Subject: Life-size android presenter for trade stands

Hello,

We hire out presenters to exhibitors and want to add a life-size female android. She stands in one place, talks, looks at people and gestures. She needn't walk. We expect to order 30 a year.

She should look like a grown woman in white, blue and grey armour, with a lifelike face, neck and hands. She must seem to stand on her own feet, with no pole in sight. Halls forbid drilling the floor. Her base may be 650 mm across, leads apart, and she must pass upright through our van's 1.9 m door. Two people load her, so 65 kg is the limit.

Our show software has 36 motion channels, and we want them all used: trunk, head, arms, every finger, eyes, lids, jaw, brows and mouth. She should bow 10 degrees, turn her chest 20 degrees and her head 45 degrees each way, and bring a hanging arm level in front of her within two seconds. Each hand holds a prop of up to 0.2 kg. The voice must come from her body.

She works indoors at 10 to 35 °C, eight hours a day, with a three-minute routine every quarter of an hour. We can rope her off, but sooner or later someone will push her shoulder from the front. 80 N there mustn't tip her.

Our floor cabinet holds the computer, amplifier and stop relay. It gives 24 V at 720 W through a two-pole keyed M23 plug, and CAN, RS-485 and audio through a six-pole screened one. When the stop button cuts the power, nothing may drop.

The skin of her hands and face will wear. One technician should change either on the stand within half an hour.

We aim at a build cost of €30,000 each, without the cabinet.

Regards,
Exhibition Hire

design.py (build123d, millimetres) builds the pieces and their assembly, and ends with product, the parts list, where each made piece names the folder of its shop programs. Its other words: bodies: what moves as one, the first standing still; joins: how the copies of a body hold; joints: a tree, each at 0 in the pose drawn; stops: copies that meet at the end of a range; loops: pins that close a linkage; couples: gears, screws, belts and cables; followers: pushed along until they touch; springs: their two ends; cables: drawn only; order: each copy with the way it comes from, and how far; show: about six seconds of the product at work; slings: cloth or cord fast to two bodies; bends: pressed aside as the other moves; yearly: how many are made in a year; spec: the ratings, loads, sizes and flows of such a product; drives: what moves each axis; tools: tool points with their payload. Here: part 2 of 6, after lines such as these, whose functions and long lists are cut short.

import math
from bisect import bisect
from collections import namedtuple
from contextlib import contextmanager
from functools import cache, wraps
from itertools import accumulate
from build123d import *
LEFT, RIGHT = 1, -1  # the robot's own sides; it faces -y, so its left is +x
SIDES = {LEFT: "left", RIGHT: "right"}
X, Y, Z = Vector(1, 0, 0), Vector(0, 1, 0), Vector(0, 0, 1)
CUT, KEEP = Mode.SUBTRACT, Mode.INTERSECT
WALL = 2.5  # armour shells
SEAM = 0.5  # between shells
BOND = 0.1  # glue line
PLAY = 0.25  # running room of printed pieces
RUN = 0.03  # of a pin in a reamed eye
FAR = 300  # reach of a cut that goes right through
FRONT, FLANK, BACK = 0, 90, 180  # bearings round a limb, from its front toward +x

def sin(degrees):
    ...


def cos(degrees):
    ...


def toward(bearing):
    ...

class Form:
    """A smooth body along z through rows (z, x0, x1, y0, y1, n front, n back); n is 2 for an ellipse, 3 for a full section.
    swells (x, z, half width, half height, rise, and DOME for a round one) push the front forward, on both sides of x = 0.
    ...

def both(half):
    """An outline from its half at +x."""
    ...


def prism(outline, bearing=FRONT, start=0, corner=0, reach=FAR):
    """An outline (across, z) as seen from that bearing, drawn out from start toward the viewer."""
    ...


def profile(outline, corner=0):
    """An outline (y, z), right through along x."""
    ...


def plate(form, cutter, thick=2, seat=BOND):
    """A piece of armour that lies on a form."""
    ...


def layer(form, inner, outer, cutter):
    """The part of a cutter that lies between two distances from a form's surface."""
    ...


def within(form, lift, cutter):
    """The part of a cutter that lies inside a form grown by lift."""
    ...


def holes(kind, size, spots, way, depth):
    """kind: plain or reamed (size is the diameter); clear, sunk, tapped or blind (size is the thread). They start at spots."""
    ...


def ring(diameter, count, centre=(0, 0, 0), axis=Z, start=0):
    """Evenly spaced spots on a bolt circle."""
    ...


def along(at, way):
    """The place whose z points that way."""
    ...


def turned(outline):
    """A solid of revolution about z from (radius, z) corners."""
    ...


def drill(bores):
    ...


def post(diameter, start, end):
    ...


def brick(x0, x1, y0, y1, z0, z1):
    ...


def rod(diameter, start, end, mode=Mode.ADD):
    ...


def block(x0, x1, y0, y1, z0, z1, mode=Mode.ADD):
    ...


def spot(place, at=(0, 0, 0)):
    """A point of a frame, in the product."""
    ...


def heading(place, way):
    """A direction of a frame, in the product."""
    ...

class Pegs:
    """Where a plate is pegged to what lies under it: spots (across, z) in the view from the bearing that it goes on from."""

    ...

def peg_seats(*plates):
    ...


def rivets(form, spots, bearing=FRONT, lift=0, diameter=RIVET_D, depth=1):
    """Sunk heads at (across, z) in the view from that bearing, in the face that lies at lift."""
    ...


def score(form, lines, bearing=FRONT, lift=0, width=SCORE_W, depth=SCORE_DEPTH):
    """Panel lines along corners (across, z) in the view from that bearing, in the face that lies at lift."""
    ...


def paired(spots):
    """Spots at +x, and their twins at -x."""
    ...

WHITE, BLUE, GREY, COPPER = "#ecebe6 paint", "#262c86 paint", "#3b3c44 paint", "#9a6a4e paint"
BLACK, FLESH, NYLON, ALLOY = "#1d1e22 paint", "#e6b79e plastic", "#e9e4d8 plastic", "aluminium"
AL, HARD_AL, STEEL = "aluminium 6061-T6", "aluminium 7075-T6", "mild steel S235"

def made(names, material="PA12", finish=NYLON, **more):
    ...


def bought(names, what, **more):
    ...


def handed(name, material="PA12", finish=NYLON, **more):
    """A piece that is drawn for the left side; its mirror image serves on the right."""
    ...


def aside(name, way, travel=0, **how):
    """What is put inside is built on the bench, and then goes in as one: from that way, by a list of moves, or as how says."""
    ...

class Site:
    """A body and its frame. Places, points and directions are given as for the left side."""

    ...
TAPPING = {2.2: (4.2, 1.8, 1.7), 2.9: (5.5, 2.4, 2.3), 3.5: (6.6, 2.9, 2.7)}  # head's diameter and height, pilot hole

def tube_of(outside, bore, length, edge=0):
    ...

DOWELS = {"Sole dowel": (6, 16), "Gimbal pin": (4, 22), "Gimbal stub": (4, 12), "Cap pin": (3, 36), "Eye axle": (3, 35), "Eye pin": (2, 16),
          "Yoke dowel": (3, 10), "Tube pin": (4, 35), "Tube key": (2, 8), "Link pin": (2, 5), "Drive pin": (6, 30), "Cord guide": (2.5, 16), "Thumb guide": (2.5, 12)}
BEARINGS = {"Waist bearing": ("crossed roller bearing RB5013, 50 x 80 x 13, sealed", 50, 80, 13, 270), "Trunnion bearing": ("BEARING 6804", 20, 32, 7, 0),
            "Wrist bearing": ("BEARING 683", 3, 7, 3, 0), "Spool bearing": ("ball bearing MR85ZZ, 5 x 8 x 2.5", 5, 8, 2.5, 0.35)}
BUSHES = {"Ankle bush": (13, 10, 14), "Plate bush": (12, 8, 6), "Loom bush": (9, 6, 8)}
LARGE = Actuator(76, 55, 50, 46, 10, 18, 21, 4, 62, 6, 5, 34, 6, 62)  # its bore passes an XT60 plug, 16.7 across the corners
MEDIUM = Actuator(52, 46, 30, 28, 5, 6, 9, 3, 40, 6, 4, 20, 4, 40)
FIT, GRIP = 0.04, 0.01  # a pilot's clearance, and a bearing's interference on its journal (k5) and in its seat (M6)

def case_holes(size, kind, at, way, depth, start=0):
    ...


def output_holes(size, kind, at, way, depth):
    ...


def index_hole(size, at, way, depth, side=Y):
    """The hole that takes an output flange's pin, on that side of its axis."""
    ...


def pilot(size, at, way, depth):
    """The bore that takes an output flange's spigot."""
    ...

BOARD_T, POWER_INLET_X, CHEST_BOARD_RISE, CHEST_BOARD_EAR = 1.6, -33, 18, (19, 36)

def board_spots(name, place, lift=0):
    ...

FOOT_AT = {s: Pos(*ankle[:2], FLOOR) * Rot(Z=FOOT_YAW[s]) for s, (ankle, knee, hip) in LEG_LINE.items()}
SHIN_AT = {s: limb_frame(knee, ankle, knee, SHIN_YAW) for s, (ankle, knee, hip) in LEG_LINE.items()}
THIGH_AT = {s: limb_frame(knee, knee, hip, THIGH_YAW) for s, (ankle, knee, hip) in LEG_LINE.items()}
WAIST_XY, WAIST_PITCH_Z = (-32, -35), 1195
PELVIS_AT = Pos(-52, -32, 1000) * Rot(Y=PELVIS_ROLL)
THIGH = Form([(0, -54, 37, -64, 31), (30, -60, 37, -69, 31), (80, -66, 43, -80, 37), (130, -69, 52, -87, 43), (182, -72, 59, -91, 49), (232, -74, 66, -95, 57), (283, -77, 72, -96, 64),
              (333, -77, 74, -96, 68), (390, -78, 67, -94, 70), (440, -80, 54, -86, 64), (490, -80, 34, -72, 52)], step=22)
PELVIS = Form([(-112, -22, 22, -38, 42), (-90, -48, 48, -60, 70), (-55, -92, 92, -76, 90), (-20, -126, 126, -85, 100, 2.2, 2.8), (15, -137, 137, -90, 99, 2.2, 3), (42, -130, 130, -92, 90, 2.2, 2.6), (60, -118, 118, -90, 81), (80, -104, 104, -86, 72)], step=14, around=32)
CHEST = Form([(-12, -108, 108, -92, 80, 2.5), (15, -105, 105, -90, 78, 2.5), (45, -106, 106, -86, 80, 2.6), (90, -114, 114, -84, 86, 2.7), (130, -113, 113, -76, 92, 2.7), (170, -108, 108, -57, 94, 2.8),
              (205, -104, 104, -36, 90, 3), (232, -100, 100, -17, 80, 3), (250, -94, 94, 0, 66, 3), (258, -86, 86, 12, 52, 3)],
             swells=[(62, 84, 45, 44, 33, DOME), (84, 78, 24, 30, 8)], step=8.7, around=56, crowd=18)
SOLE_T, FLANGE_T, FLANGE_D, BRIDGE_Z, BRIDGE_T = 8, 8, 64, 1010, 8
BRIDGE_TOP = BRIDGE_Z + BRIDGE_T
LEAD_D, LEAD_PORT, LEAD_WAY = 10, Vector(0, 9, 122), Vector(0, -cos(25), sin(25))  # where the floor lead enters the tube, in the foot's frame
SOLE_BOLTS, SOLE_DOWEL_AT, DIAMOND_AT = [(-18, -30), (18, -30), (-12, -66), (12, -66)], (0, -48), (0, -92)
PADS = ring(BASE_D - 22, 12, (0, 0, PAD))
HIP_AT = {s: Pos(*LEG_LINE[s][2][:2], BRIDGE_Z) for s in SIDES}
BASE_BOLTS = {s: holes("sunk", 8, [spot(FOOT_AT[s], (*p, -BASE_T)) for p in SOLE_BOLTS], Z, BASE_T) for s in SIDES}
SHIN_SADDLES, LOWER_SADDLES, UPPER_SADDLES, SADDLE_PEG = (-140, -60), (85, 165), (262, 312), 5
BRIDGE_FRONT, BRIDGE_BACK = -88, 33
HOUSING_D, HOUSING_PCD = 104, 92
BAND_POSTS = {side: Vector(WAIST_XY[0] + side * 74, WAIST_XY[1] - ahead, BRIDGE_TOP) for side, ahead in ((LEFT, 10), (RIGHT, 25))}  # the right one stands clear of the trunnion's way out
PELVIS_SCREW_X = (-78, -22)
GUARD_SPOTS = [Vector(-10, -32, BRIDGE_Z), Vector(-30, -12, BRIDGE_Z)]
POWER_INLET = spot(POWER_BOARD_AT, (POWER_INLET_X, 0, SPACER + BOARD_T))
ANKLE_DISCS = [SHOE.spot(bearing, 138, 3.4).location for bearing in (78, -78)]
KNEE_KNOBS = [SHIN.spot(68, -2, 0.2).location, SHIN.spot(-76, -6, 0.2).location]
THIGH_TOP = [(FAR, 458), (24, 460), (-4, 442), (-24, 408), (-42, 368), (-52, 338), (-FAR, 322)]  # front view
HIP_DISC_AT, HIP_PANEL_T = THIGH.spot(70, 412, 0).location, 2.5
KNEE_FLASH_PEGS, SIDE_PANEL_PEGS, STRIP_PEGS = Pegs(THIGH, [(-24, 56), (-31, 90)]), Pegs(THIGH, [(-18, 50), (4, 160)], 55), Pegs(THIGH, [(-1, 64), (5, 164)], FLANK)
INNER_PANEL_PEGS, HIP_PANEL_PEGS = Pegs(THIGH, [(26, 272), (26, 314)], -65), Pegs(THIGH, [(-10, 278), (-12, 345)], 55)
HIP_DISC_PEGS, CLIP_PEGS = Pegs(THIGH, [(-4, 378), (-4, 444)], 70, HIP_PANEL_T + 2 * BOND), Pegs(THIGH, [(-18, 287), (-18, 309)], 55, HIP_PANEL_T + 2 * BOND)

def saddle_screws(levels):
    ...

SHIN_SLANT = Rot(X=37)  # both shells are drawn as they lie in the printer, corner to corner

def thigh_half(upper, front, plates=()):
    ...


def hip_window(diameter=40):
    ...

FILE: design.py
@handed("Upper thigh front", finish=WHITE, inside=BLACK)
def make_upper_thigh_front():
    return thigh_half(upper=True, front=True, plates=(INNER_PANEL_PEGS, HIP_PANEL_PEGS))


@handed("Upper thigh back", finish=GREY)
def make_upper_thigh_back():
    return thigh_half(upper=True, front=False)


HIP_PANEL = [(-52, 440), (-40, 412), (-20, 378), (-12, 340), (-9, 290), (-2, 250), (20, 204), (44, 226), (58, 300), (58, 400), (50, 428), (30, 443), (14, 464), (-28, 464)]  # seen from bearing 55


@handed("Hip panel", finish=BLUE)
def make_hip_panel():
    with BuildPart() as panel:
        add(plate(THIGH, prism([(u - 12, z) for u, z in HIP_PANEL], 55, corner=3), HIP_PANEL_T))
        add(plate(THIGH, prism([(22, 300), (40, 304), (42, 350), (26, 352)], 55, corner=3), 4, 1))
        add(prism([(-FAR, 0), (FAR, 0), *((x, z - 6) for x, z in THIGH_TOP)], start=-FAR), mode=KEEP)
        hip_window()
        rivets(THIGH, [(-48, 421), (-21, 358), (-11, 270), (-3, 247)], 55, HIP_PANEL_T + BOND, 4)
        score(THIGH, [[(-51, 407), (-33, 412)], [(-29, 358), (-18, 366), (-14, 376)], [(-18, 262), (-4, 256), (12, 226)]], 55, HIP_PANEL_T + BOND)
        peg_seats(HIP_DISC_PEGS, CLIP_PEGS)
        HIP_PANEL_PEGS.add()
    return panel.part


@handed("Hip disc", finish=GREY)
def make_hip_disc():
    with BuildPart() as disc:
        add(layer(THIGH, HIP_PANEL_T + 2 * BOND, 6, turned([(20, -30), (46, -30), (44, 0), (38, 10), (20, 10)]).moved(HIP_DISC_AT)))
        add(layer(THIGH, 4, 8, turned([(18, -30), (29, -30), (27, 12), (18, 12)]).moved(HIP_DISC_AT)))
        add(brick(-2.5, 2.5, -22, 22, 3.5, 6).moved(HIP_DISC_AT))
        add(layer(THIGH, 4.4, 9, (turned([(31, -30), (35, -30), (35, 12), (31, 12)]) & brick(2, FAR, -FAR, FAR, -FAR, FAR)).moved(HIP_DISC_AT)), mode=CUT)  # a sunk arc behind the window
        HIP_DISC_PEGS.add()
    return disc.part


@handed("Thigh clip", "resin", GREY)
def make_thigh_clip():
    with BuildPart() as clip:
        add(plate(THIGH, prism([(-25, 282), (-15, 282), (-15, 314), (-25, 314)], 55, corner=2), 2.5, HIP_PANEL_T + 2 * BOND))
        CLIP_PEGS.add()
    return clip.part


@handed("Thigh side panel", finish=GREY)
def make_thigh_side_panel():
    with BuildPart() as panel:
        add(plate(THIGH, prism([(-42, 48), (-30, 26), (8, 24), (20, 120), (31, 221), (8, 199), (-2, 216), (-8, 150), (-24, 90)], 55, corner=2)))
        score(THIGH, [[(6, 190), (-8, 100), (0, 78), (10, 84)]], 55, 2 + BOND)
        rivets(THIGH, [(-28, 44)], 55, 2 + BOND)
        SIDE_PANEL_PEGS.add()
    return panel.part


@handed("Thigh strip", "resin", COPPER)
def make_thigh_strip():
    with BuildPart() as strip:
        add(plate(THIGH, prism([(-6, 52), (2, 52), (10, 176), (2, 176)], FLANK, corner=2), 4.5))
        add(layer(THIGH, 1.6, 7, brick(0, FAR, -FAR, FAR, 110, 118)), mode=CUT)
        STRIP_PEGS.add()
    return strip.part


@handed("Inner thigh panel", finish=GREY)
def make_inner_thigh_panel():
    with BuildPart() as panel:
        add(plate(THIGH, prism([(-20, 192), (14, 186), (38, 204), (52, 246), (56, 300), (58, 360), (50, 346), (30, 330), (-34, 322), (-32, 240)], -65, corner=3)))
        drill([b for bearing in (-52, -59) for z in range(232, 300, 13) for at in [THIGH.spot(bearing, z, 4)] for b in holes("plain", 3.5, [at.origin], -at.z_dir, 3)])
        add(prism([(4, 224), (-16, 220), (-14, 205), (4, 208)], -65, corner=1.5), mode=CUT)  # a window
        INNER_PANEL_PEGS.add()
    return panel.part


@handed("Knee flash", "resin", COPPER)
def make_knee_flash():
    with BuildPart() as flash:
        add(plate(THIGH, prism([(-39, 50), (-17, 50), (-29, 101), (-36, 101)]), 1.2))
        KNEE_FLASH_PEGS.add()
    return flash.part


def build_frame():
    stand = Site("stand")
    disc = stand.put("Base disc", Z)
    for at in PADS:
        stand.put("Base pad", -Z, 5, Pos(at), glue=disc)  # self-adhesive
    for side, word in SIDES.items():
        foot = Site("stand", FOOT_AT[side])
        foot.put("Sole dowel", Z, 20, Pos(*SOLE_DOWEL_AT, -10), press=disc)
        foot.put("Diamond pin", Z, 20, Pos(*DIAMOND_AT), press=disc)
        with aside(f"{word} leg frame", Z, 20):  # MIG fillet welds, in a jig
            tube = stand.put(f"Leg tube {word}", Z)
            foot.put("Sole plate", -Z, weld=tube)
            stand.put("Hip flange", Z, place=HIP_AT[side], weld=tube)
        stand.screws("ISO10642 M8x20", BASE_BOLTS[side])
        foot.put("Ankle bush", -LEAD_WAY, 16, along(LEAD_PORT - LEAD_WAY * 15, -LEAD_WAY), press=tube)


def dress_leg(side):
    foot, shin, thigh = Site("stand", FOOT_AT[side]), Site("stand", SHIN_AT[side], side), Site("stand", THIGH_AT[side], side)
    tube, sole = f"Leg tube {SIDES[side]}-1", f"Sole plate-{1 if side == LEFT else 2}"
    shells, backs = {}, {}
    for name, levels in (("Lower", LOWER_SADDLES), ("Upper", UPPER_SADDLES)):
        shells[name] = thigh.put(f"{name} thigh front", -Y, 100, clamp=tube)
        backs[name] = thigh.put(f"{name} thigh back", Y, 100, clamp=tube)
        thigh.screws("TAPPING 2.9x13", saddle_screws(levels))
    with aside(f"{SIDES[side]} shin front", shin.way(Vector(0, -1, -0.5).normalized()), 80):
        front = shin.put("Shin shell", Z, 40, SHIN_SLANT.inverse(), clamp=tube)
        shin.put("Knee guard", -Y, glue=front)
    calf = shin.put("Calf shell", Y, 80, SHIN_SLANT.inverse(), clamp=tube)
    shin.screws("TAPPING 2.9x13", saddle_screws(SHIN_SADDLES))
    counter = foot.put("Heel counter", Y, 60, glue=sole)
    foot.put("Heel", Y, glue=counter)
    instep = foot.put("Instep", -Y, 70, glue=sole)
    foot.put("Toe cap", -Y, 80, glue=sole)
    foot.put("Shoe buckle", -Y, glue=instep)
    foot.put("Ankle guard", -Y, 60, glue=instep)
    for at in ANKLE_DISCS:
        foot.put("Ankle disc", heading(at, Z), 15, at, glue=instep)
    shin.put("Shin plate", -Y, glue=front)
    shin.put("Outer calf plate", toward(75), glue=front)
    shin.put("Inner calf plate", toward(-75), glue=front)
    for at in KNEE_KNOBS:
        shin.put("Knee knob", heading(at, Z), 15, at, glue=front)
    thigh.put("Knee flash", -Y, 10, glue=shells["Lower"])
    thigh.put("Thigh side panel", toward(55), glue=shells["Lower"])
    thigh.put("Thigh strip", X, 10, glue=backs["Lower"])
    thigh.put("Inner thigh panel", toward(-65), 20, glue=shells["Upper"])
    hip = thigh.put("Hip panel", toward(55), glue=shells["Upper"])
    thigh.put("Hip disc", HIP_DISC_PEGS.way, 20, glue=hip)
    thigh.put("Thigh clip", toward(55), 10, glue=hip)


# ---------------------------------------------------------------- Waist

WEB_Z, WEB_T, ROLLER_Z, RETAINER_T = 57, 6, 77, 4  # above the bridge
ROLLER_BORE, ROLLER_D, ROLLER_W = BEARINGS["Waist bearing"][1:4]
ROLLER_TOP, NIP = ROLLER_Z + ROLLER_W, 0.2  # seat and journal end short of the rings (13 0/-0.1), so retainer and turntable clamp them
HOUSING_H = ROLLER_TOP - NIP
TABLE_D, TABLE_TOP, TABLE_T = 96, 102, 10
YAW_FLANGE_Z = WEB_Z + LARGE.rise
HOUSING_AT = Pos(*WAIST_XY, BRIDGE_TOP)
CHEEK_X, CHEEK_T, CHEEK_FOOT, CHEEK_R = 34, 8, 21, 38
CHEEK_DROP = WAIST_PITCH_Z - BRIDGE_TOP - TABLE_TOP
SPINE_X, SPINE_T, SPINE_FRONT, SPINE_BACK = CHEEK_X + LARGE.rise, 8, -28, 50
HOUSING_CASE_SCREWS = case_holes(LARGE, "clear", (0, 0, WEB_Z + WEB_T), -Z, WEB_T)
HOUSING_HOLES = HOUSING_CASE_SCREWS + holes("blind", 5, ring(HOUSING_PCD, 4), Z, 11) + holes("blind", 4, ring(HOUSING_PCD, 6, (0, 0, HOUSING_H)), -Z, 10)
HOUSING_ROOM, ROLLER_RELIEF = 80, 74


def waist_housing_outline():
    r, seat, edge = HOUSING_D / 2, (ROLLER_D - GRIP) / 2, 0.5
    return [(HOUSING_ROOM / 2, 0), (r, 0), (r, HOUSING_H), (seat + edge, HOUSING_H), (seat, HOUSING_H - edge), (seat, ROLLER_Z), (ROLLER_RELIEF / 2, ROLLER_Z),
            (ROLLER_RELIEF / 2, WEB_Z + WEB_T), (LARGE.collar / 2, WEB_Z + WEB_T), (LARGE.collar / 2, WEB_Z), (HOUSING_ROOM / 2, WEB_Z)]


@made("Waist housing", AL, "black anodised aluminium")
def make_waist_housing():
    with BuildPart() as housing:
        add(turned(waist_housing_outline()))
        drill(HOUSING_HOLES)
    return housing.part


RETAINER_HOLES = holes("sunk", 4, ring(HOUSING_PCD, 6, (0, 0, RETAINER_T)), -Z, RETAINER_T)


@made("Bearing retainer", AL, "black anodised aluminium")
def make_bearing_retainer():
    with BuildPart() as retainer:
        add(tube_of(HOUSING_D, ROLLER_RELIEF, RETAINER_T))
        drill(RETAINER_HOLES)
    return retainer.part


# The roller bearing alone carries the upper body. Three pins in its hub take the torque from a plate on the actuator's flange, and slide in it, so no stack error loads either bearing.
DRIVE_PLATE_D, DRIVE_PLATE_T, DRIVE_PIN_PCD, FLOAT = 52, 6, 38, 1
DRIVE_PLATE_TOP = YAW_FLANGE_Z + DRIVE_PLATE_T
HUB_UNDER, ROLLER_SHOULDER = DRIVE_PLATE_TOP + FLOAT, 58


def drive_pin_holes(fit, mouth, end):
    return holes("reamed", DOWELS["Drive pin"][0] + fit, ring(DRIVE_PIN_PCD, 3, (0, 0, mouth), start=30), Z if end > mouth else -Z, abs(end - mouth))


DRIVE_PLATE_SCREWS = output_holes(LARGE, "sunk", (0, 0, DRIVE_PLATE_TOP), -Z, DRIVE_PLATE_T)
DRIVE_PLATE_HOLES = (DRIVE_PLATE_SCREWS + pilot(LARGE, (0, 0, YAW_FLANGE_Z), Z, DRIVE_PLATE_T) + index_hole(LARGE, (0, 0, YAW_FLANGE_Z), Z, DRIVE_PLATE_T)
                     + drive_pin_holes(RUN, DRIVE_PLATE_TOP, YAW_FLANGE_Z))


@made("Drive plate", AL, "black anodised aluminium")
def make_drive_plate():
    with BuildPart() as disc:
        with BuildSketch(Plane.XY.offset(YAW_FLANGE_Z)):
            Circle(DRIVE_PLATE_D / 2)
        extrude(amount=DRIVE_PLATE_T)
        drill(DRIVE_PLATE_HOLES)
    return disc.part


BEARING_HUB_HOLES = output_holes(LARGE, "tapped", (0, 0, HOUSING_H), -Z, HOUSING_H - HUB_UNDER) + drive_pin_holes(-2 * GRIP, HOUSING_H, HUB_UNDER)


def bearing_hub_outline():
    bore, seat, shoulder = LARGE.spigot / 2, (ROLLER_BORE + 2 * GRIP) / 2, ROLLER_SHOULDER / 2  # m5
    return [(bore, HUB_UNDER), (shoulder, HUB_UNDER), (shoulder, ROLLER_Z), (seat, ROLLER_Z), (seat, HOUSING_H - 0.5), (seat - 0.5, HOUSING_H), (bore, HOUSING_H)]


@made("Bearing hub", AL, "black anodised aluminium")
def make_bearing_hub():
    with BuildPart() as hub:
        add(turned(bearing_hub_outline()))
        drill(BEARING_HUB_HOLES)
    return hub.part


TABLE_UNDER = TABLE_TOP - TABLE_T + 3
TABLE_SCREWS = output_holes(LARGE, "sunk", (0, 0, TABLE_TOP), -Z, TABLE_TOP - ROLLER_TOP)
CHEEK_BOLTS = holes("sunk", 4, [(s * (CHEEK_X + CHEEK_T / 2), y, TABLE_UNDER) for s in SIDES for y in (-12, 12)], Z, TABLE_TOP - TABLE_UNDER)
TABLE_HOLES = TABLE_SCREWS + CHEEK_BOLTS + drive_pin_holes(RUN, ROLLER_TOP, TABLE_TOP)


def turntable_outline():
    bore, shoulder = LARGE.spigot / 2, ROLLER_SHOULDER / 2
    return [(bore, ROLLER_TOP), (shoulder, ROLLER_TOP), (shoulder, TABLE_UNDER), (TABLE_D / 2, TABLE_UNDER), (TABLE_D / 2, TABLE_TOP), (bore, TABLE_TOP)]


@made("Turntable", AL, "black anodised aluminium")
def make_turntable():
    with BuildPart() as table:
        add(turned(turntable_outline()))
        drill(TABLE_HOLES)
    return table.part


# A cheek lies along its own z, from its inner face outward; its y points up.
CHEEK_FEET = holes("blind", 4, [(x, -CHEEK_DROP, CHEEK_T / 2) for x in (-12, 12)], Y, 11)
CHEEK_CASE_SCREWS = case_holes(LARGE, "sunk", (0, 0, CHEEK_T), -Z, CHEEK_T)
TRUNNION_BORE, TRUNNION_D, TRUNNION_W = BEARINGS["Trunnion bearing"][1:4]
CHEEK_HOLES = {"Drive cheek": CHEEK_FEET + CHEEK_CASE_SCREWS + holes("reamed", LARGE.collar, [(0, 0, CHEEK_T)], -Z, CHEEK_T),
               "Idle cheek": CHEEK_FEET + holes("reamed", TRUNNION_D - GRIP, [(0, 0, CHEEK_T)], -Z, TRUNNION_W) + holes("plain", TRUNNION_D - 3, [(0, 0, CHEEK_T - TRUNNION_W)], -Z, CHEEK_T - TRUNNION_W)}
CHEEK_AT = {s: Plane((s * CHEEK_X, 0, 0), x_dir=Y * s, z_dir=X * s).location for s in SIDES}


@made({name: name for name in CHEEK_HOLES}, AL, "black anodised aluminium")
def make_cheek(name):
    with BuildPart() as cheek:
        with BuildSketch():
            with BuildLine():
                foot = Polyline((-CHEEK_R * cos(14), -CHEEK_R * sin(14)), (-CHEEK_FOOT, -CHEEK_DROP), (CHEEK_FOOT, -CHEEK_DROP), (CHEEK_R * cos(14), -CHEEK_R * sin(14)))
                ThreePointArc(foot @ 1, (0, CHEEK_R), foot @ 0)
            make_face()
        extrude(amount=CHEEK_T)
        drill(CHEEK_HOLES[name])
    return cheek.part


TRUNNION_FLANGE, TRUNNION_FLANGE_T = 48, 4
TRUNNION_TIP, TRUNNION_SHOULDER = SPINE_X + SPINE_T - CHEEK_X - CHEEK_T + TRUNNION_W, SPINE_X + SPINE_T - CHEEK_X - CHEEK_T
TRUNNION_HOLES = output_holes(LARGE, "clear", (0, 0, TRUNNION_FLANGE_T), -Z, TRUNNION_FLANGE_T)
TRUNNION_PILOT = 23


def trunnion_outline():
    journal, neck = (TRUNNION_BORE + GRIP) / 2, (TRUNNION_PILOT - FIT) / 2
    return [(6, -TRUNNION_TIP), (journal - 0.5, -TRUNNION_TIP), (journal, 0.5 - TRUNNION_TIP), (journal, -TRUNNION_SHOULDER), (neck, -TRUNNION_SHOULDER), (neck, 0), (TRUNNION_FLANGE / 2, 0),
            (TRUNNION_FLANGE / 2, TRUNNION_FLANGE_T), (6, TRUNNION_FLANGE_T)]


@made("Trunnion", "steel C45", "blackened steel")
def make_trunnion():
    with BuildPart() as trunnion:
        add(turned(trunnion_outline()))
        drill(TRUNNION_HOLES)
    return trunnion.part


# ---------------------------------------------------------------- Chest frame; its origin is on the waist pitch axis

DECK_Z, DECK_T = 175, 6
DECK_TOP = DECK_Z + DECK_T
SHOULDER = Vector(138, 22, 213)
NECK_PIVOT, NECK_CABLE_Y = Vector(0, 25, 295), 51
NECK_SERVO_Z, NECK_SERVO_HOLES = 150, [(x, y) for x in (-11, 11) for y in (-8, 32)]
SHELL_SCREW_Z, PANEL_SCREW_Z = (60, 166), (78, 104)
SPINE_MID = SPINE_X + SPINE_T / 2
SPINE_AT = {LEFT: Plane((SPINE_X, 0, 0), x_dir=Y, z_dir=X).location, RIGHT: Plane((-SPINE_X - SPINE_T, 0, 0), x_dir=Y, z_dir=X).location}
DECK_SCREW_Y = (-12, 40)
LOOM_D, LOOM_CLIP, CLIP_T, CLIP_REACH = 6, Vector(SPINE_X + SPINE_T, 40, 91), 1.2, 10
# A spine plate's x is the chest's y, its y the chest's z.
SPINE_HOLES = (holes("blind", 4, [(y, DECK_Z, SPINE_T / 2) for y in DECK_SCREW_Y], -Y, 10)
               + holes("blind", 4, [(SPINE_FRONT, z, SPINE_T / 2) for z in SHELL_SCREW_Z], X, 8) + holes("blind", 4, [(SPINE_BACK, z, SPINE_T / 2) for z in SHELL_SCREW_Z[:1] + (120,)], -X, 7)
               + holes("blind", 3, [(SPINE_FRONT, z, SPINE_T / 2) for z in PANEL_SCREW_Z], X, 7) + holes("blind", 3, [(SPINE_BACK, z, SPINE_T / 2) for z in PANEL_SCREW_Z], -X, 7)
               + holes("clear", 2.5, [(NECK_PIVOT.Y + x, NECK_SERVO_Z - y, SPINE_T) for x, y in NECK_SERVO_HOLES], -Z, SPINE_T) + holes("tapped", 3, [(LOOM_CLIP.Y, LOOM_CLIP.Z, SPINE_T)], -Z, SPINE_T))
SPINE_HUB_HOLES = {LEFT: output_holes(LARGE, "clear", (0, 0, SPINE_T), -Z, SPINE_T) + pilot(LARGE, (0, 0, 0), Z, SPINE_T) + index_hole(LARGE, (0, 0, 0), Z, SPINE_T),
                   RIGHT: output_holes(LARGE, "tapped", (0, 0, SPINE_T), -Z, SPINE_T) + holes("reamed", TRUNNION_PILOT, [(0, 0, 0)], Z, SPINE_T)}


@made({f"Spine plate {word}": side for side, word in SIDES.items()}, AL, "black anodised aluminium")
def make_spine_plate(side):
    r = -SPINE_FRONT
    with BuildPart() as spine:
        with BuildSketch():
            with BuildLine():
                edge = Polyline((r * cos(22), -r * sin(22)), (SPINE_BACK, 50), (SPINE_BACK, DECK_Z), (SPINE_FRONT, DECK_Z), (SPINE_FRONT, 0))
                ThreePointArc(edge @ 1, (0, -r), edge @ 0)
            make_face()
            with Locations((11, 76)):
                RectangleRounded(44, 56, 10, mode=CUT)
            with Locations((NECK_PIVOT.Y, NECK_SERVO_Z)):
                Circle(10, mode=CUT)
        extrude(amount=SPINE_T)
        drill(SPINE_HOLES + SPINE_HUB_HOLES[side])
    return spine.part


@bought("Loom clip", f"nylon P-clip for {LOOM_D} mm cable, M3", material="PA6", finish="black plastic")
def make_loom_clip():
    r = LOOM_D / 2 + CLIP_T
    with BuildPart() as clip:
        block(0, 2 * CLIP_T, -4, CLIP_REACH, -4.5, 4.5)
        rod(2 * r, (r, CLIP_REACH, -4.5), (r, CLIP_REACH, 4.5))
        drill(holes("plain", LOOM_D, [(r, CLIP_REACH, -4.5)], Z, 9) + holes("clear", 3, [(0, 0, 0)], X, 2 * CLIP_T))
    return clip.part


BRACKET_X, BRACKET_T, BRACKET_R, BRACKET_WEB = 80, 13, 30, 4
DECK_SCREWS = holes("sunk", 4, [(s * SPINE_MID, y, DECK_TOP) for s in SIDES for y in DECK_SCREW_Y], -Z, DECK_T)
DECK_BRACKET_BOLTS = holes("clear", 4, [(s * (BRACKET_X + BRACKET_T / 2), SHOULDER.Y + y, DECK_Z) for s in SIDES for y in (-24, 24)], Z, DECK_T)
POST_BOLTS = holes("clear", 3, ring(22, 4, (0, NECK_PIVOT.Y, DECK_Z), start=45), Z, DECK_T)
BUST_FEET = [(x, y) for x in (-24, 24) for y in (-16,)]
BUSH_HOLE = BUSHES["Plate bush"][0]
DECK_HOLES = (DECK_SCREWS + DECK_BRACKET_BOLTS + POST_BOLTS + holes("clear", 3, [(*p, DECK_Z) for p in BUST_FEET], Z, DECK_T) + holes("reamed", 10, [(0, NECK_PIVOT.Y, DECK_TOP)], -Z, DECK_T)
              + holes("plain", BUSH_HOLE, [(0, NECK_CABLE_Y, DECK_TOP)], -Z, DECK_T))


@made("Chest deck", AL, "black anodised aluminium")
def make_chest_deck():
    end = BRACKET_X + BRACKET_T
    with BuildPart() as deck:
        with BuildSketch(Plane.XY.offset(DECK_Z)) as outline:
            Polygon(*both([(58, -23), (end, -9), (end, 56), (58, 60)]), align=None)
            fillet(outline.vertices(), 3)
            with Locations((-26, 42), (26, 42)):  # pushrods
                RectangleRounded(26, 22, 5, mode=CUT)
            with Locations((-66, 22), (66, 22)):
                RectangleRounded(14, 36, 5, mode=CUT)
        extrude(amount=DECK_T)
        drill(DECK_HOLES)
    return deck.part


# A shoulder bracket lies along its own z, from the actuator outward; its y points up.
BRACKET_RECESS, STRAP_BORE = 49, 46

BRACKET_DROP = SHOULDER.Z - DECK_TOP
BRACKET_CASE_SCREWS = case_holes(MEDIUM, "sunk", (0, 0, BRACKET_WEB), -Z, BRACKET_WEB)
BRACKET_HOLES = (holes("plain", BRACKET_RECESS, [(0, 0, BRACKET_T)], -Z, BRACKET_T - BRACKET_WEB)
                 + holes("reamed", MEDIUM.collar, [(0, 0, BRACKET_WEB)], -Z, BRACKET_WEB) + BRACKET_CASE_SCREWS + holes("blind", 4, [(x, -BRACKET_DROP, BRACKET_T / 2) for x in (-24, 24)], Y, 8))
BRACKET_AT = Plane((BRACKET_X, SHOULDER.Y, SHOULDER.Z), x_dir=Y, z_dir=X).location


@made("Shoulder bracket", AL, "black anodised aluminium")
def make_shoulder_bracket():
    with BuildPart() as bracket:
        with BuildSketch():
            Circle(BRACKET_R)
            Rectangle(2 * BRACKET_R, BRACKET_DROP, align=(Align.CENTER, Align.MAX))
        extrude(amount=BRACKET_T)
        drill(BRACKET_HOLES)
    return bracket.part


PANEL_T, PANEL_H = 3, 38
PANEL_Z = sum(PANEL_SCREW_Z) / 2
PANEL_AT = along((0, SPINE_BACK, PANEL_Z), Y)
PANEL_SCREWS = holes("clear", 3, [(s * SPINE_MID, z - PANEL_Z, PANEL_T) for s in SIDES for z in PANEL_SCREW_Z], -Z, PANEL_T)
CHEST_BOARD_ON = Pos(0, -CHEST_BOARD_RISE, PANEL_T) * Rot(Z=180)
PANEL_HOLES = PANEL_SCREWS + holes("tapped", 3, board_spots("Chest board", CHEST_BOARD_ON), -Z, PANEL_T)


@made("Board panel", AL, "black anodised aluminium")
def make_board_panel():
    with BuildPart() as panel:
        with BuildSketch():
            RectangleRounded(2 * (SPINE_X + SPINE_T), PANEL_H, 4)
            RectangleRounded(64, 54, 4)
            RectangleRounded(2 * CHEST_BOARD_EAR[0] + 10, CHEST_BOARD_EAR[1] + 5, 4, align=(Align.CENTER, Align.MAX))  # an ear backs the board's upper plugs
            Circle(22, mode=CUT)
        extrude(amount=PANEL_T)
        drill(PANEL_HOLES)
    return panel.part


# The loudspeaker sits in a closed box of 0.25 litres, and aims forward and down through the gap under the ribs, 15 x 100 mm.
SPEAKER_D, SPEAKER_PITCH, SPEAKER_TILT, BAFFLE_H = 50, 42, 45, 56
SPEAKER_AT = Pos(0, -51, 51) * Rot(X=90 + SPEAKER_TILT)
SPEAKER_SPOTS = [(x * SPEAKER_PITCH / 2, y * SPEAKER_PITCH / 2) for x in SIDES for y in SIDES]
BOX_HALF, BOX_TOP, BOX_WALL, BOX_EAR, SPEAKER_LEAD = 36, PANEL_Z + PANEL_H / 2, 3, 4, Vector(12, 0, 72)
BOX_SCREWS = holes("clear", 3, [(s * SPINE_MID, SPINE_FRONT - BOX_EAR, z) for s in SIDES for z in PANEL_SCREW_Z], Y, BOX_EAR)


@made("Speaker box", finish=BLACK)
def make_speaker_box():
    low, high = (spot(SPEAKER_AT, Y * s * BAFFLE_H / 2) for s in (-1, 1))
    with BuildPart() as box:
        with BuildSketch(Plane.YZ) as side:
            Polygon((low.Y, low.Z), (0, low.Z - low.Y), (0, BOX_TOP), (high.Y, BOX_TOP), (high.Y, high.Z), align=None)
        extrude(amount=BOX_HALF, both=True)
        block(-SPINE_X - SPINE_T, SPINE_X + SPINE_T, SPINE_FRONT - BOX_EAR, SPINE_FRONT, BOX_TOP - PANEL_H, BOX_TOP)
        with BuildSketch(Plane.YZ):
            offset(side.sketch_local, -BOX_WALL)
        extrude(amount=BOX_HALF - BOX_WALL, both=True, mode=CUT)
        seats, inward = [spot(SPEAKER_AT, at) for at in SPEAKER_SPOTS], heading(SPEAKER_AT, -Z)
        add([post(7, at, at + inward * 11) for at in seats])
        drill(BOX_SCREWS + holes("plain", TAPPING[2.9][2], seats, inward, 9) + holes("plain", 43, [SPEAKER_AT.position], inward, BOX_WALL + 1)
              + holes("plain", 3, [SPEAKER_LEAD], -Y, BOX_WALL))  # the lead fills its hole
    return box.part


@bought("Loudspeaker", "loudspeaker 50 mm, 4 ohm, 5 W, with rim gasket", finish="black plastic", grams=55)
def make_loudspeaker():
    with BuildPart() as speaker:
        with BuildSketch():
            RectangleRounded(SPEAKER_D, SPEAKER_D, 4)
        extrude(amount=2)
        add(turned([(0, 0), (21, 0), (14, -10), (16, -10), (16, -22), (0, -22)]))
        add(turned([(0, 2), (20, 2), (7, -6), (0, -4)]), mode=CUT)
        drill(holes("clear", 3, [(*p, 2) for p in SPEAKER_SPOTS], -Z, 2))
    return speaker.part


# ---------------------------------------------------------------- Pelvis and abdomen armour

BOSS_D, BOSS_FLOOR = 13, 5
PELVIS_EDGES = {-1: both([(13, -101), (28, -88), (52, -46), (84, -8), (122, 27), (FAR, 29), (FAR, 68)]),  # front view
                1: both([(13, -101), (26, -84), (40, -36), (58, -4), (122, 29), (FAR, 29), (FAR, 68)])}
RIM_CENTRE, RIM_R = 50, 80  # front view of the belly rim's lower edge
# Two square posts on the bridge carry the pelvis front and the flank bands, all screwed from behind
BAND_POST, LUG_SCREW = 12, 3.5
LUG_LEVELS = {1: {LEFT: 150, RIGHT: 155}, 2: {LEFT: 105, RIGHT: 116}, 3: {LEFT: 60, RIGHT: 80}, "pelvis": {LEFT: 30, RIGHT: 30}}  # above the bridge
BACK_DROP = 10  # from a front half's screw down to its back half's
RIM_PEGS, SHIELD_PEGS, PELVIS_TAB_PEGS = Pegs(PELVIS, paired([(50, 20)])), Pegs(PELVIS, paired([(22, 0)]), seat=1.5 + 2 * BOND), Pegs(PELVIS, paired([(6, -67)]))
CLASP_PEGS = {side: Pegs(PELVIS, [(side * 17, -4), (side * 28, 12)], side * 35) for side in SIDES}


def post_spot(k, side, way, drop=0):
    """Where a screw meets a post's front (-1) or back (1)."""
    return BAND_POSTS[side] + Vector(0, way * BAND_POST / 2, LUG_LEVELS[k][side] - drop)


def lug_screws(k, sides=SIDES):
    return holes("plain", LUG_SCREW + 0.3, [post_spot(k, side, 1) for side in sides], -Y, BAND_POST)


def front_lugs(form, place, k):
    """Arms from the wall back to the posts."""
    half = BAND_POST / 2
    arm = brick(-half, half, 0, -FAR, -half, half - 2) - post(TAPPING[LUG_SCREW][2], (0, 0, 0), (0, -12, 0))
    add([within(form, -WALL / 2, arm.moved(place.inverse() * Pos(post_spot(k, side, -1)))) for side in SIDES])


def band_post_holes(side):
    return ([b for k in LUG_LEVELS for b in lug_screws(k, [side])] + holes("tapped", 4, [post_spot(k, side, 1, BACK_DROP) for k in (1, 2, 3)], -Y, BAND_POST)
            + holes("blind", 6, [BAND_POSTS[side]], Z, 14))


@made({f"Band post {word}": side for side, word in SIDES.items()}, AL, "black anodised aluminium")
def make_band_post(side):
    with BuildPart() as bar:
        with BuildSketch(Plane(BAND_POSTS[side])):
            Rectangle(BAND_POST, BAND_POST)
        extrude(amount=LUG_LEVELS[1][side] + BAND_POST / 2)
        drill(band_post_holes(side))
    return bar.part


def rim_arc(room=0):
    return post(2 * (RIM_R + room), (0, 0, RIM_CENTRE), (0, -FAR, RIM_CENTRE))


def shell_bosses(form, spots, way):
    """Deep cups from the wall to the frame; spots lie on the frame."""
    add([within(form, -WALL / 2, post(BOSS_D, at, at + way * FAR)) for at in spots])
    drill(boss_screws(spots, way) + holes("plain", 8, [at + way * BOSS_FLOOR for at in spots], way, FAR))


def boss_screws(spots, way):
    return holes("clear", 4, [at + way * BOSS_FLOOR for at in spots], -way, BOSS_FLOOR)


PELVIS_BOSSES = [spot(PELVIS_AT.inverse(), (x, BRIDGE_BACK, BRIDGE_Z + BRIDGE_T / 2)) for x in PELVIS_SCREW_X]


@made({"Pelvis front": -1, "Pelvis back": 1}, finish=WHITE, inside=BLACK)
def make_pelvis_shell(way):
    with BuildPart() as shell:
        add(PELVIS.wall(-WALL, 0) & prism(PELVIS_EDGES[way], start=-FAR))
        block(-FAR, FAR, way * SEAM / 2, way * FAR, -FAR, FAR, KEEP)
        add(profile([(-34, -FAR), (-34, -70), (-10, -40), (40, -60), (50, -FAR)]) & brick(-70, 70, -FAR, FAR, -FAR, 0), mode=CUT)
        if way < 0:
            front_lugs(PELVIS, PELVIS_AT, "pelvis")
            rivets(PELVIS, paired([(38, -29), (46, -24), (42, -37), (50, -32)]))
            score(PELVIS, [[(-34, -37), (-18, -42), (0, -44), (18, -42), (34, -37)], *([(s * 68, 6), (s * 86, -4)] for s in SIDES)])
            peg_seats(RIM_PEGS, PELVIS_TAB_PEGS, *CLASP_PEGS.values())
        else:  # it ends under the lowest band, and so draws off to give way to the fuses
            shell_bosses(PELVIS, PELVIS_BOSSES, Y)
            add(prism(both([*BAND_HEM[1:], (FAR, FAR)]), start=-FAR).moved(PELVIS_AT.inverse() * BANDS[3].at * Pos(Z=-1)), mode=CUT)
    return shell.part


TRAY = Form([(884, -36, -8, -44, -4, 2.6), (900, -56, 3, -54, 6, 2.8), (940, -86, 7, -62, 12, 3), (982, -116, 7, -68, 14, 3.2)], step=10)


@made("Board guard", finish=BLACK)
def make_board_guard():
    with BuildPart() as guard:
        add(TRAY.solid())
        add(within(TRAY, -WALL, brick(-FAR, FAR, -FAR, FAR, TRAY.rows[0][0] + WALL, BRIDGE_Z)), mode=CUT)
        block(-FAR, POWER_INLET.X + 17, -FAR, POWER_INLET.Y + 13, 0, BRIDGE_Z, CUT)  # room for the supply's plug, its lead and two fingers
        for at in GUARD_SPOTS:
            add(post(BOSS_D, at, at - Z * 40) + (within(TRAY, -WALL / 2, post(BOSS_D, at, at - Z * FAR))))
        drill(boss_screws(GUARD_SPOTS, -Z) + holes("plain", 8, [at - Z * BOSS_FLOOR for at in GUARD_SPOTS], -Z, FAR))
    return guard.part


@made("Belly rim", finish=WHITE)
def make_belly_rim():
    with BuildPart() as rim:
        add(plate(PELVIS, rim_arc() & brick(-77, 77, -FAR, 0, -FAR, 42), 1.5))
        peg_seats(SHIELD_PEGS)
        RIM_PEGS.add()
    return rim.part


@made("Belly shield", finish=BLUE)
def make_belly_shield():
    with BuildPart() as shield:
        add(plate(PELVIS, prism(both([(20, -26), (35, -19), (47, 28), (75, 36), (77, 54), (46, 64)]), corner=2), 2, 1.5 + 2 * BOND))
        score(PELVIS, [[(s * 46, 27), (s * 53, 41)] for s in SIDES], lift=3.5 + 2 * BOND)
        rivets(PELVIS, paired([(58, 36), (71, 47)]), lift=3.5 + 2 * BOND, depth=0.6)
        peg_seats(belly_pegs(4))
        SHIELD_PEGS.add(1.3)
    return shield.part


@made("Pelvis tab", "resin", BLUE)
def make_pelvis_tab():
    with BuildPart() as tab:
        add(plate(PELVIS, prism(both([(11, -97), (12, -60)]), corner=3), 2.5))
        PELVIS_TAB_PEGS.add()
    return tab.part


@handed("Hip clasp", "resin", GREY)
def make_hip_clasp():
    with BuildPart() as clasp:
        add(plate(PELVIS, prism([(66, -6), (73, -11), (92, 14), (85, 19)], corner=2), 5))
        add(layer(PELVIS, -1, 1.5 + 2 * BOND, rim_arc(SEAM)), mode=CUT)
        CLASP_PEGS[LEFT].add()
    return clasp.part


# Three flank bands from the top down: place, form and top edge
Band = namedtuple("Band", "at form top")
BANDS = {1: Band(Pos(-31, -40, 1140) * Rot(Y=4), Form([(-8, -111, 111, -94, 82, 2.4), (20, -102, 102, -89, 77, 2.4), (45, -94, 94, -77, 72, 2.1, 2.4), (78, -84, 84, -62, 66, 2.1, 2.4)], step=14, around=32), 47),
         2: Band(Pos(-35, -38, 1098) * Rot(Y=6), Form([(-8, -120, 120, -97, 86, 2.4), (20, -111, 111, -93, 80, 2.4), (45, -101, 101, -88, 73, 2.4), (70, -94, 94, -86, 70, 2.4)], step=14, around=32), 50),
         3: Band(Pos(-41, -35, 1055) * Rot(Y=8), Form([(-8, -133, 133, -100, 94, 2.4), (20, -122, 122, -96, 86, 2.4), (45, -110, 110, -92, 76, 2.4), (70, -102, 102, -89, 72, 2.4)], step=14, around=32), 50)}
BAND_HEM = [(0, 22), (52, 22), (66, 4), (84, -3), (FAR, 3)]  # front view
PLATE_TOP = {1: 72, 2: 62, 3: 63}
BAND_SEAM = 18  # under the flank tabs' rear ends


def band_wall(k, crest=()):
    add(BANDS[k].form.wall(-WALL, 0) & prism(both([*BAND_HEM[1:], (FAR, BANDS[k].top), *crest]), start=-FAR))


def band_half(way, bosses=()):
    """Keeps what lies ahead of the seam (-1) or behind it (1)."""
    other = brick(-FAR, FAR, BAND_SEAM + way * SEAM / 2, -way * FAR, -FAR, FAR)
    add(other - [post(BOSS_D + 1, at - Y, at + Y * FAR) for at in bosses], mode=CUT)


def tab_pegs(k, side):
    return Pegs(BANDS[k].form, [(side * -26, 10), (side * 2, 10)], side * FLANK)


@made({f"Flank band {k}": k for k in BANDS}, finish=WHITE, inside=BLACK)
def make_flank_band(k):
    at, form, top = BANDS[k]
    with BuildPart() as band:
        band_wall(k, [(60, top), (44, PLATE_TOP[k] - 2)])
        band_half(-1)
        front_lugs(form, at, k)
        score(form, [[(s * 62, 36), (s * 70, 24), (s * 84, 22), (s * 91, 12)] for s in SIDES])
        rivets(form, paired([(68, 12), (form.seen(FLANK, -50, 6).origin.X, 6)]))
        peg_seats(belly_pegs(k), *(tab_pegs(k, side) for side in SIDES))
    return band.part


def band_bosses(k):
    return [spot(BANDS[k].at.inverse(), post_spot(k, side, 1, BACK_DROP)) for side in SIDES]


@made({f"Back band {k}": k for k in BANDS}, finish=WHITE, inside=BLACK)
def make_back_band(k):
    with BuildPart() as band:
        band_wall(k)
        shell_bosses(BANDS[k].form, band_bosses(k), Y)
        band_half(1, band_bosses(k))
    return band.part


@handed("Flank tab 1", "resin", "#6a6b74 paint")
def make_flank_tab_1():
    return flank_tab(1)


@handed("Flank tab 2", "resin", "#6a6b74 paint")
def make_flank_tab_2():
    return flank_tab(2)


@handed("Flank tab 3", "resin", "#6a6b74 paint")
def make_flank_tab_3():
    return flank_tab(3)


def flank_tab(k):
    with BuildPart() as tab:
        add(plate(BANDS[k].form, prism([(-44, 1), (22, 2), (26, 12), (20, 20), (-34, 19), (-41, 12)], FLANK, corner=2), 2))
        for y in (-38, 21):  # catches
            at = BANDS[k].form.seen(FLANK, y, 12, 1)
            rod(4, at.origin, at.origin + at.z_dir * 3)
        tab_pegs(k, LEFT).add()
    return tab.part


def belly_seat(k):
    """Form, seat, lower and upper edge of a belly plate; the fourth lies on the shield."""
    return (BANDS[k].form, BOND, 21, PLATE_TOP[k]) if k in BANDS else (PELVIS, 3.5 + 3 * BOND, 31, 70)


def belly_pegs(k):
    form, seat, low, top = belly_seat(k)
    return Pegs(form, paired([(30, low + 14)]), seat=seat)


def belly_window(top, room=0):
    return prism(both([(26 + room, top - 19 - room), (38 + room, top - 8), (38 + room, top + 2)]))


@made({f"Belly plate {k}": k for k in (1, 2, 3, 4)}, "resin", GREY)
def make_belly_plate(k):
    form, seat, low, top = belly_seat(k)
    with BuildPart() as armour:
        add(plate(form, prism(both([(34, low), (50, low + 4), (57, low + 14), (56, top - 16), (40, top - 4), (18, top)]), corner=2), 2.6 if k == 1 else 4, seat))
        add(plate(form, prism(both([(21, low), (21, low + 8), (17, low + 12)]), corner=1), 5, seat + 2))
        add(layer(form, seat + 5.5, seat + 9, prism(both([(14, low - 1), (14, low + 7)]))), mode=CUT)
        score(form, [[(x, low + 7.5), (x, low + 13)] for x in (-6, 6)], lift=seat + 7, depth=1)  # knuckles of the hinge
        add([prism([(s * 46, low + 1), (s * 46, low + 9), (s * 51, low + 14), (s * 60, low + 14), (s * 60, low + 1)]) for s in SIDES], mode=CUT)
        add(layer(form, seat + 2, seat + 9, belly_window(top, 0.3)), mode=CUT)
        belly_pegs(k).add(1.8)
    return armour.part


@made({f"Belly inlay {k}": k for k in (1, 2, 3, 4)}, "resin", BLUE)
def make_belly_inlay(k):
    form, seat, low, top = belly_seat(k)
    with BuildPart() as inlay:
        add(plate(form, prism(both([(26, top - 19), (38, top - 8), (38, top - 4.5), (18, top - 1)])), 1.2 if k == 1 else 2.8, seat + 2 + BOND))
    return inlay.part


# ---------------------------------------------------------------- Chest armour

CHEST_SPLIT, STRAP_X = SHOULDER.Y, 78
RIB_ARCH = [(0, 27), (40, 24), (62, 6), (90, -1), (FAR, -1)]  # front view of the lower edge
NECKLINE = [(0, 183), (30, 183), (56, 201), (72, 208), (STRAP_X, 209), (STRAP_X, FAR)]
CHEST_BOSSES = {-1: [Vector(s * SPINE_MID, SPINE_FRONT, z) for s in SIDES for z in SHELL_SCREW_Z], 1: [Vector(s * SPINE_MID, SPINE_BACK, z) for s in SIDES for z in (SHELL_SCREW_Z[0], 120)]}
CAP_SWING = 48
# Each arm loom runs through a closed ring, threaded on before its plugs. Half a collar on the back shell and half on a tongue of the breastplate hold the ring by its groove
LOOM_RING, RING_BORE, RING_D, RING_W, RING_GROOVE, RING_COLLAR_D = Vector(105.5, 48, 128), 10, 20, 8, (16, 4), 25
COLLAR_PEGS, BADGE_PEGS = Pegs(CHEST, [(0, 74), (0, 146)]), Pegs(CHEST, [(0, 104), (0, 121)], seat=3 + 2 * BOND)
# Trim on each half of the breastplate: the bearing that it goes on from, its pegs and its seat
CHEST_TRIM = {"Breast panel": (FRONT, [(22, 60), (52, 102)], BOND), "Rib plate": (FRONT, [(36, 53), (56, 48)], BOND), "Rib stud": (FRONT, [(42, 32), (51, 28)], 3 + BOND),
              "Chest flash": (55, [(14, 134), (26, 109)], BOND), "Flank panel": (65, [(10, 46), (46, 110)], BOND)}


def chest_pegs(name, side=LEFT):
    bearing, spots, seat = CHEST_TRIM[name]
    return Pegs(CHEST, [(side * u, z) for u, z in spots], side * bearing, seat)


def strap_body(room=0):
    """The arch over a shoulder bracket, in the bracket's frame."""
    start = STRAP_X + 0.3 - BRACKET_X - room
    steps = [(40, start), (40, 3), (45, 5), (45, 11), (40, 13), (38, 17), (34, 21 + 40 * room)]
    return turned([(0, start), *((r + room, z) for r, z in steps), (0, steps[-1][1])]) - brick(-FAR, FAR, -FAR, BOND - BRACKET_DROP - room, -FAR, FAR)


def armholes():
    add([strap_body(SEAM).moved(Site("", side=side).place(BRACKET_AT)) for side in SIDES], mode=CUT)
    block(-FAR, FAR, SHOULDER.Y - 30, SHOULDER.Y + 30, SHOULDER.Z + 20, FAR, CUT)


def chest_side(outline):
    """The region between the lower edge and a neckline, seen from the front."""
    return prism(both([*RIB_ARCH[1:], (FAR, FAR), *reversed(outline[1:])]), start=-FAR)


@bought("Loom ring", f"low-friction ring {RING_D} x {RING_BORE} x {RING_W}, polished and hard anodised", material="aluminium", finish="black anodised aluminium")
def make_loom_ring():
    with BuildPart() as eye:
        with BuildSketch(Plane.XZ):
            with Locations(((RING_BORE + RING_W) / 2, 0)):
                Circle(RING_W / 2)
            Rectangle(RING_D, 2 * RING_W, mode=KEEP)
            with Locations((RING_GROOVE[0] / 2, 0)):
                Rectangle(RING_W, RING_GROOVE[1], align=(Align.MIN, Align.CENTER), mode=CUT)
        revolve(axis=Axis.Z)
    return eye.part


def ring_collars(way):
    half, rib, r, groove = RING_W / 2 + 0.5, RING_GROOVE[1] / 2 - BOND, RING_D / 2 + PLAY, RING_GROOVE[0] / 2 + BOND
    seats = [Pos(side * LOOM_RING.X, LOOM_RING.Y, LOOM_RING.Z) * Rot(Y=90 * side) for side in SIDES]
    collar = post(RING_COLLAR_D, Z * -12, Z * half) & profile([(way * SEAM / 2, FAR), (way * SEAM / 2, -half), (way * 13, -half - 6 * (way > 0)), (way * 13, FAR)])  # the rear half follows the wall inward
    add([collar.moved(at) for at in seats])
    add([turned([(0, -12), (r, -12), (r, -rib), (groove, -rib), (groove, rib), (r, rib), (r, 12), (0, 12)]).moved(at) for at in seats], mode=CUT)


def chest_front(room=0):
    """All that lies ahead of the seam between the two shells."""
    seam, tip, half, z = CHEST_SPLIT + room, LOOM_RING.Y - SEAM / 2 + room, RING_COLLAR_D / 2 + 0.5 + room, LOOM_RING.Z
    return profile([(-FAR, -FAR), (seam, -FAR), (seam, z - half - 4), (tip, z - half), (tip, z + half), (seam, z + half + 4), (seam, FAR), (-FAR, FAR)])


@made("Breastplate", finish=WHITE)
def make_breastplate():
    with BuildPart() as shell:
        add(CHEST.wall(-WALL, 0) & (chest_side(NECKLINE) & chest_front()))
        ring_collars(-1)
        add(plate(CHEST, prism(both([(39, 25), (61, 7.5), (84, 4), (84, 26), (62, 33), (30, 42), (16, 52)]), corner=1.5), 4, -1))
        armholes()
        shell_bosses(CHEST, CHEST_BOSSES[-1], -Y)
        drill([b for bearing, z in ((52, 66), (62, 72)) for s in SIDES for at in [CHEST.spot(s * bearing, z, 1)] for b in holes("plain", 7, [at.origin], -at.z_dir, 2.2) + holes("plain", 3, [at.origin], -at.z_dir, 5)])
        rivets(CHEST, paired([(21, 42), (72, 20)]), lift=3)
        score(CHEST, [[(-30, 33), (-24, 36), (24, 36), (30, 33)]], lift=3)
        for side in SIDES:  # the seams above and below each cup
            score(CHEST, [[(side * u, z) for u, z in line] for line in ([(10, 145), (26, 134), (46, 96)], [(-33, 37), (-10, 32), (-7, 50), (19, 57)])], side * 55, depth=0.7)
        peg_seats(COLLAR_PEGS, *(chest_pegs(name, side) for name in CHEST_TRIM for side in SIDES))
    return shell.part


@made("Back shell", finish=WHITE, inside=BLACK)
def make_back_shell():
    with BuildPart() as shell:
        add(CHEST.wall(-WALL, 0) & (prism(both([(FAR, 3), (FAR, 224), (STRAP_X, 232)]), start=-FAR) - chest_front(SEAM)))
        ring_collars(1)
        armholes()
        shell_bosses(CHEST, CHEST_BOSSES[1], Y)
        add([post(2 * CAP_SWING, (side * (SHOULDER.X - 36), SHOULDER.Y, SHOULDER.Z), (side * FAR, SHOULDER.Y, SHOULDER.Z)) for side in SIDES], mode=CUT)
        add([brick(-30, 30, 60, FAR, z, z + 4) for z in range(140, 190, 10)], mode=CUT)  # vents
    return shell.part


def screw_ways():
    drill(holes("plain", 9, CHEST_BOSSES[-1], -Y, FAR))


@made("Collar", finish=GREY)
def make_collar():
    with BuildPart() as collar:
        add(plate(CHEST, prism(both([(0, 56), (15, 54), (14, 62), (9, 92), (15, 100), (21, 122), (44, 146), (50, 160), (94, 162), (97, 172), (94, 204), (73, 207), (57, 200), (31, 182), (0, 182)][1:-1])), 3))
        add(plate(CHEST, prism(both([(32, 168), (54, 163), (90, 168), (90, 198), (72, 204), (56, 198), (31, 181)])), 4, 2))
        add(plate(CHEST, prism(both([(18, 128), (42, 152), (44, 163)]), corner=2), 3.5, 2))
        add(plate(CHEST, prism(both([(17, 170), (22, 174), (22, 180)]), corner=1), 6, 3.5))
        add(plate(CHEST, prism(both([(7, 64), (10, 76), (6, 92)]), corner=1.5), 4, 2))
        for side in SIDES:  # a raised boss with a hexagon socket on each collarbone, and two grooves beside it
            add(plate(CHEST, prism([(side * x, z) for x, z in ((38, 180), (52, 167), (66, 170), (70, 186), (55, 196))], corner=1.5), 4.5, 4))
            add(layer(CHEST, 3.7, 12, prism([(side * 57 + 7 * cos(a), 181 + 6 * sin(a)) for a in range(0, 360, 60)])), mode=CUT)
            score(CHEST, [[(side * 72, z), (side * 87, z + 4)] for z in (176, 186)], lift=6, width=1.6, depth=1)
        COLLAR_PEGS.add()
        peg_seats(BADGE_PEGS)
        add([prism([(x - 2.5, 179), (x + 2.5, 179), (x + 2.5, 186), (x - 2.5, 186)]) for x in (-26, -13, 0, 13, 26)], mode=CUT)
        screw_ways()
        armholes()
    return collar.part


@made("Shoulder strap", finish=GREY)
def make_shoulder_strap():
    with BuildPart() as strap:
        add(strap_body())
        for radius, end in ((BRACKET_R + BOND, BRACKET_T + 6), (STRAP_BORE / 2, FAR)):
            rod(2 * radius, (0, 0, -FAR), (0, 0, end), CUT)
            block(-radius, radius, -FAR, 0, -FAR, end, CUT)
    return strap.part


@made("Chest badge", "resin", COPPER)
def make_chest_badge():
    with BuildPart() as badge:
        add(plate(CHEST, prism(both([(6, 97), (16, 113), (16, 126)]), corner=3), 7, 3 + 2 * BOND))
        add(layer(CHEST, 6, 14, prism(both([(3, 103), (10, 114), (10, 118)]), corner=1.5)), mode=CUT)
        BADGE_PEGS.add()
    return badge.part


@handed("Breast panel", finish=BLUE)
def make_breast_panel():
    with BuildPart() as panel:
        add(plate(CHEST, prism([(16, 55), (27, 51), (28, 66), (32, 82), (86, 117), (90, 146), (104, 149), (101, 161), (51, 159), (45, 145.5), (22, 121.5), (16, 99.5), (10, 92), (15, 62)]), 1.6))
        score(CHEST, [[(52, 152), (72, 146), (87, 134)]], lift=1.6 + BOND)
        rivets(CHEST, [(76, 154), (20, 98)], lift=1.6 + BOND, depth=0.6)
        chest_pegs("Breast panel").add()
    return panel.part


@handed("Rib plate", "resin", GREY)
def make_rib_plate():
    with BuildPart() as rib:
        add(plate(CHEST, prism([(28, 50), (34, 43), (61, 35), (65, 55), (45, 73), (29, 64)], corner=2), 3.5))
        add(plate(CHEST, prism([(36, 50), (57, 43), (59, 55), (45, 67), (36, 61)], corner=2), 2.5, 2.5))
        screw_ways()
        chest_pegs("Rib plate").add()
    return rib.part


@handed("Rib stud", "resin", GREY)
def make_rib_stud():
    with BuildPart() as stud:
        add(plate(CHEST, prism([(37, 31), (53, 23), (56, 29), (40, 37)], corner=2.5), 2, 3 + BOND))
        chest_pegs("Rib stud").add()
    return stud.part


@handed("Chest flash", "resin", COPPER)
def make_chest_flash():
    with BuildPart() as flash:
        add(plate(CHEST, prism([(8, 136), (16, 139), (32, 114), (29, 103), (22, 107)], 55, corner=2), 2))
        score(CHEST, [[(14, 134), (17, 128)], [(19, 125), (26, 111)]], 55, 2 + BOND, 4, 0.7)  # two sunk windows
        chest_pegs("Chest flash").add()
    return flash.part


@handed("Flank panel", finish=GREY)
def make_flank_panel():
    with BuildPart() as panel:
        add(plate(CHEST, prism([(-50, 8), (-38, 12), (-36, 40), (-8, 50), (16, 80), (18, 140), (-4, 140), (-16, 96), (-36, 66), (-52, 46)], FLANK, corner=2), 1.6))
        rivets(CHEST, [(-14, 70), (-8, 80), (-2, 90)], FLANK, 1.6 + BOND, depth=0.6)
        chest_pegs("Flank panel").add()
    return panel.part
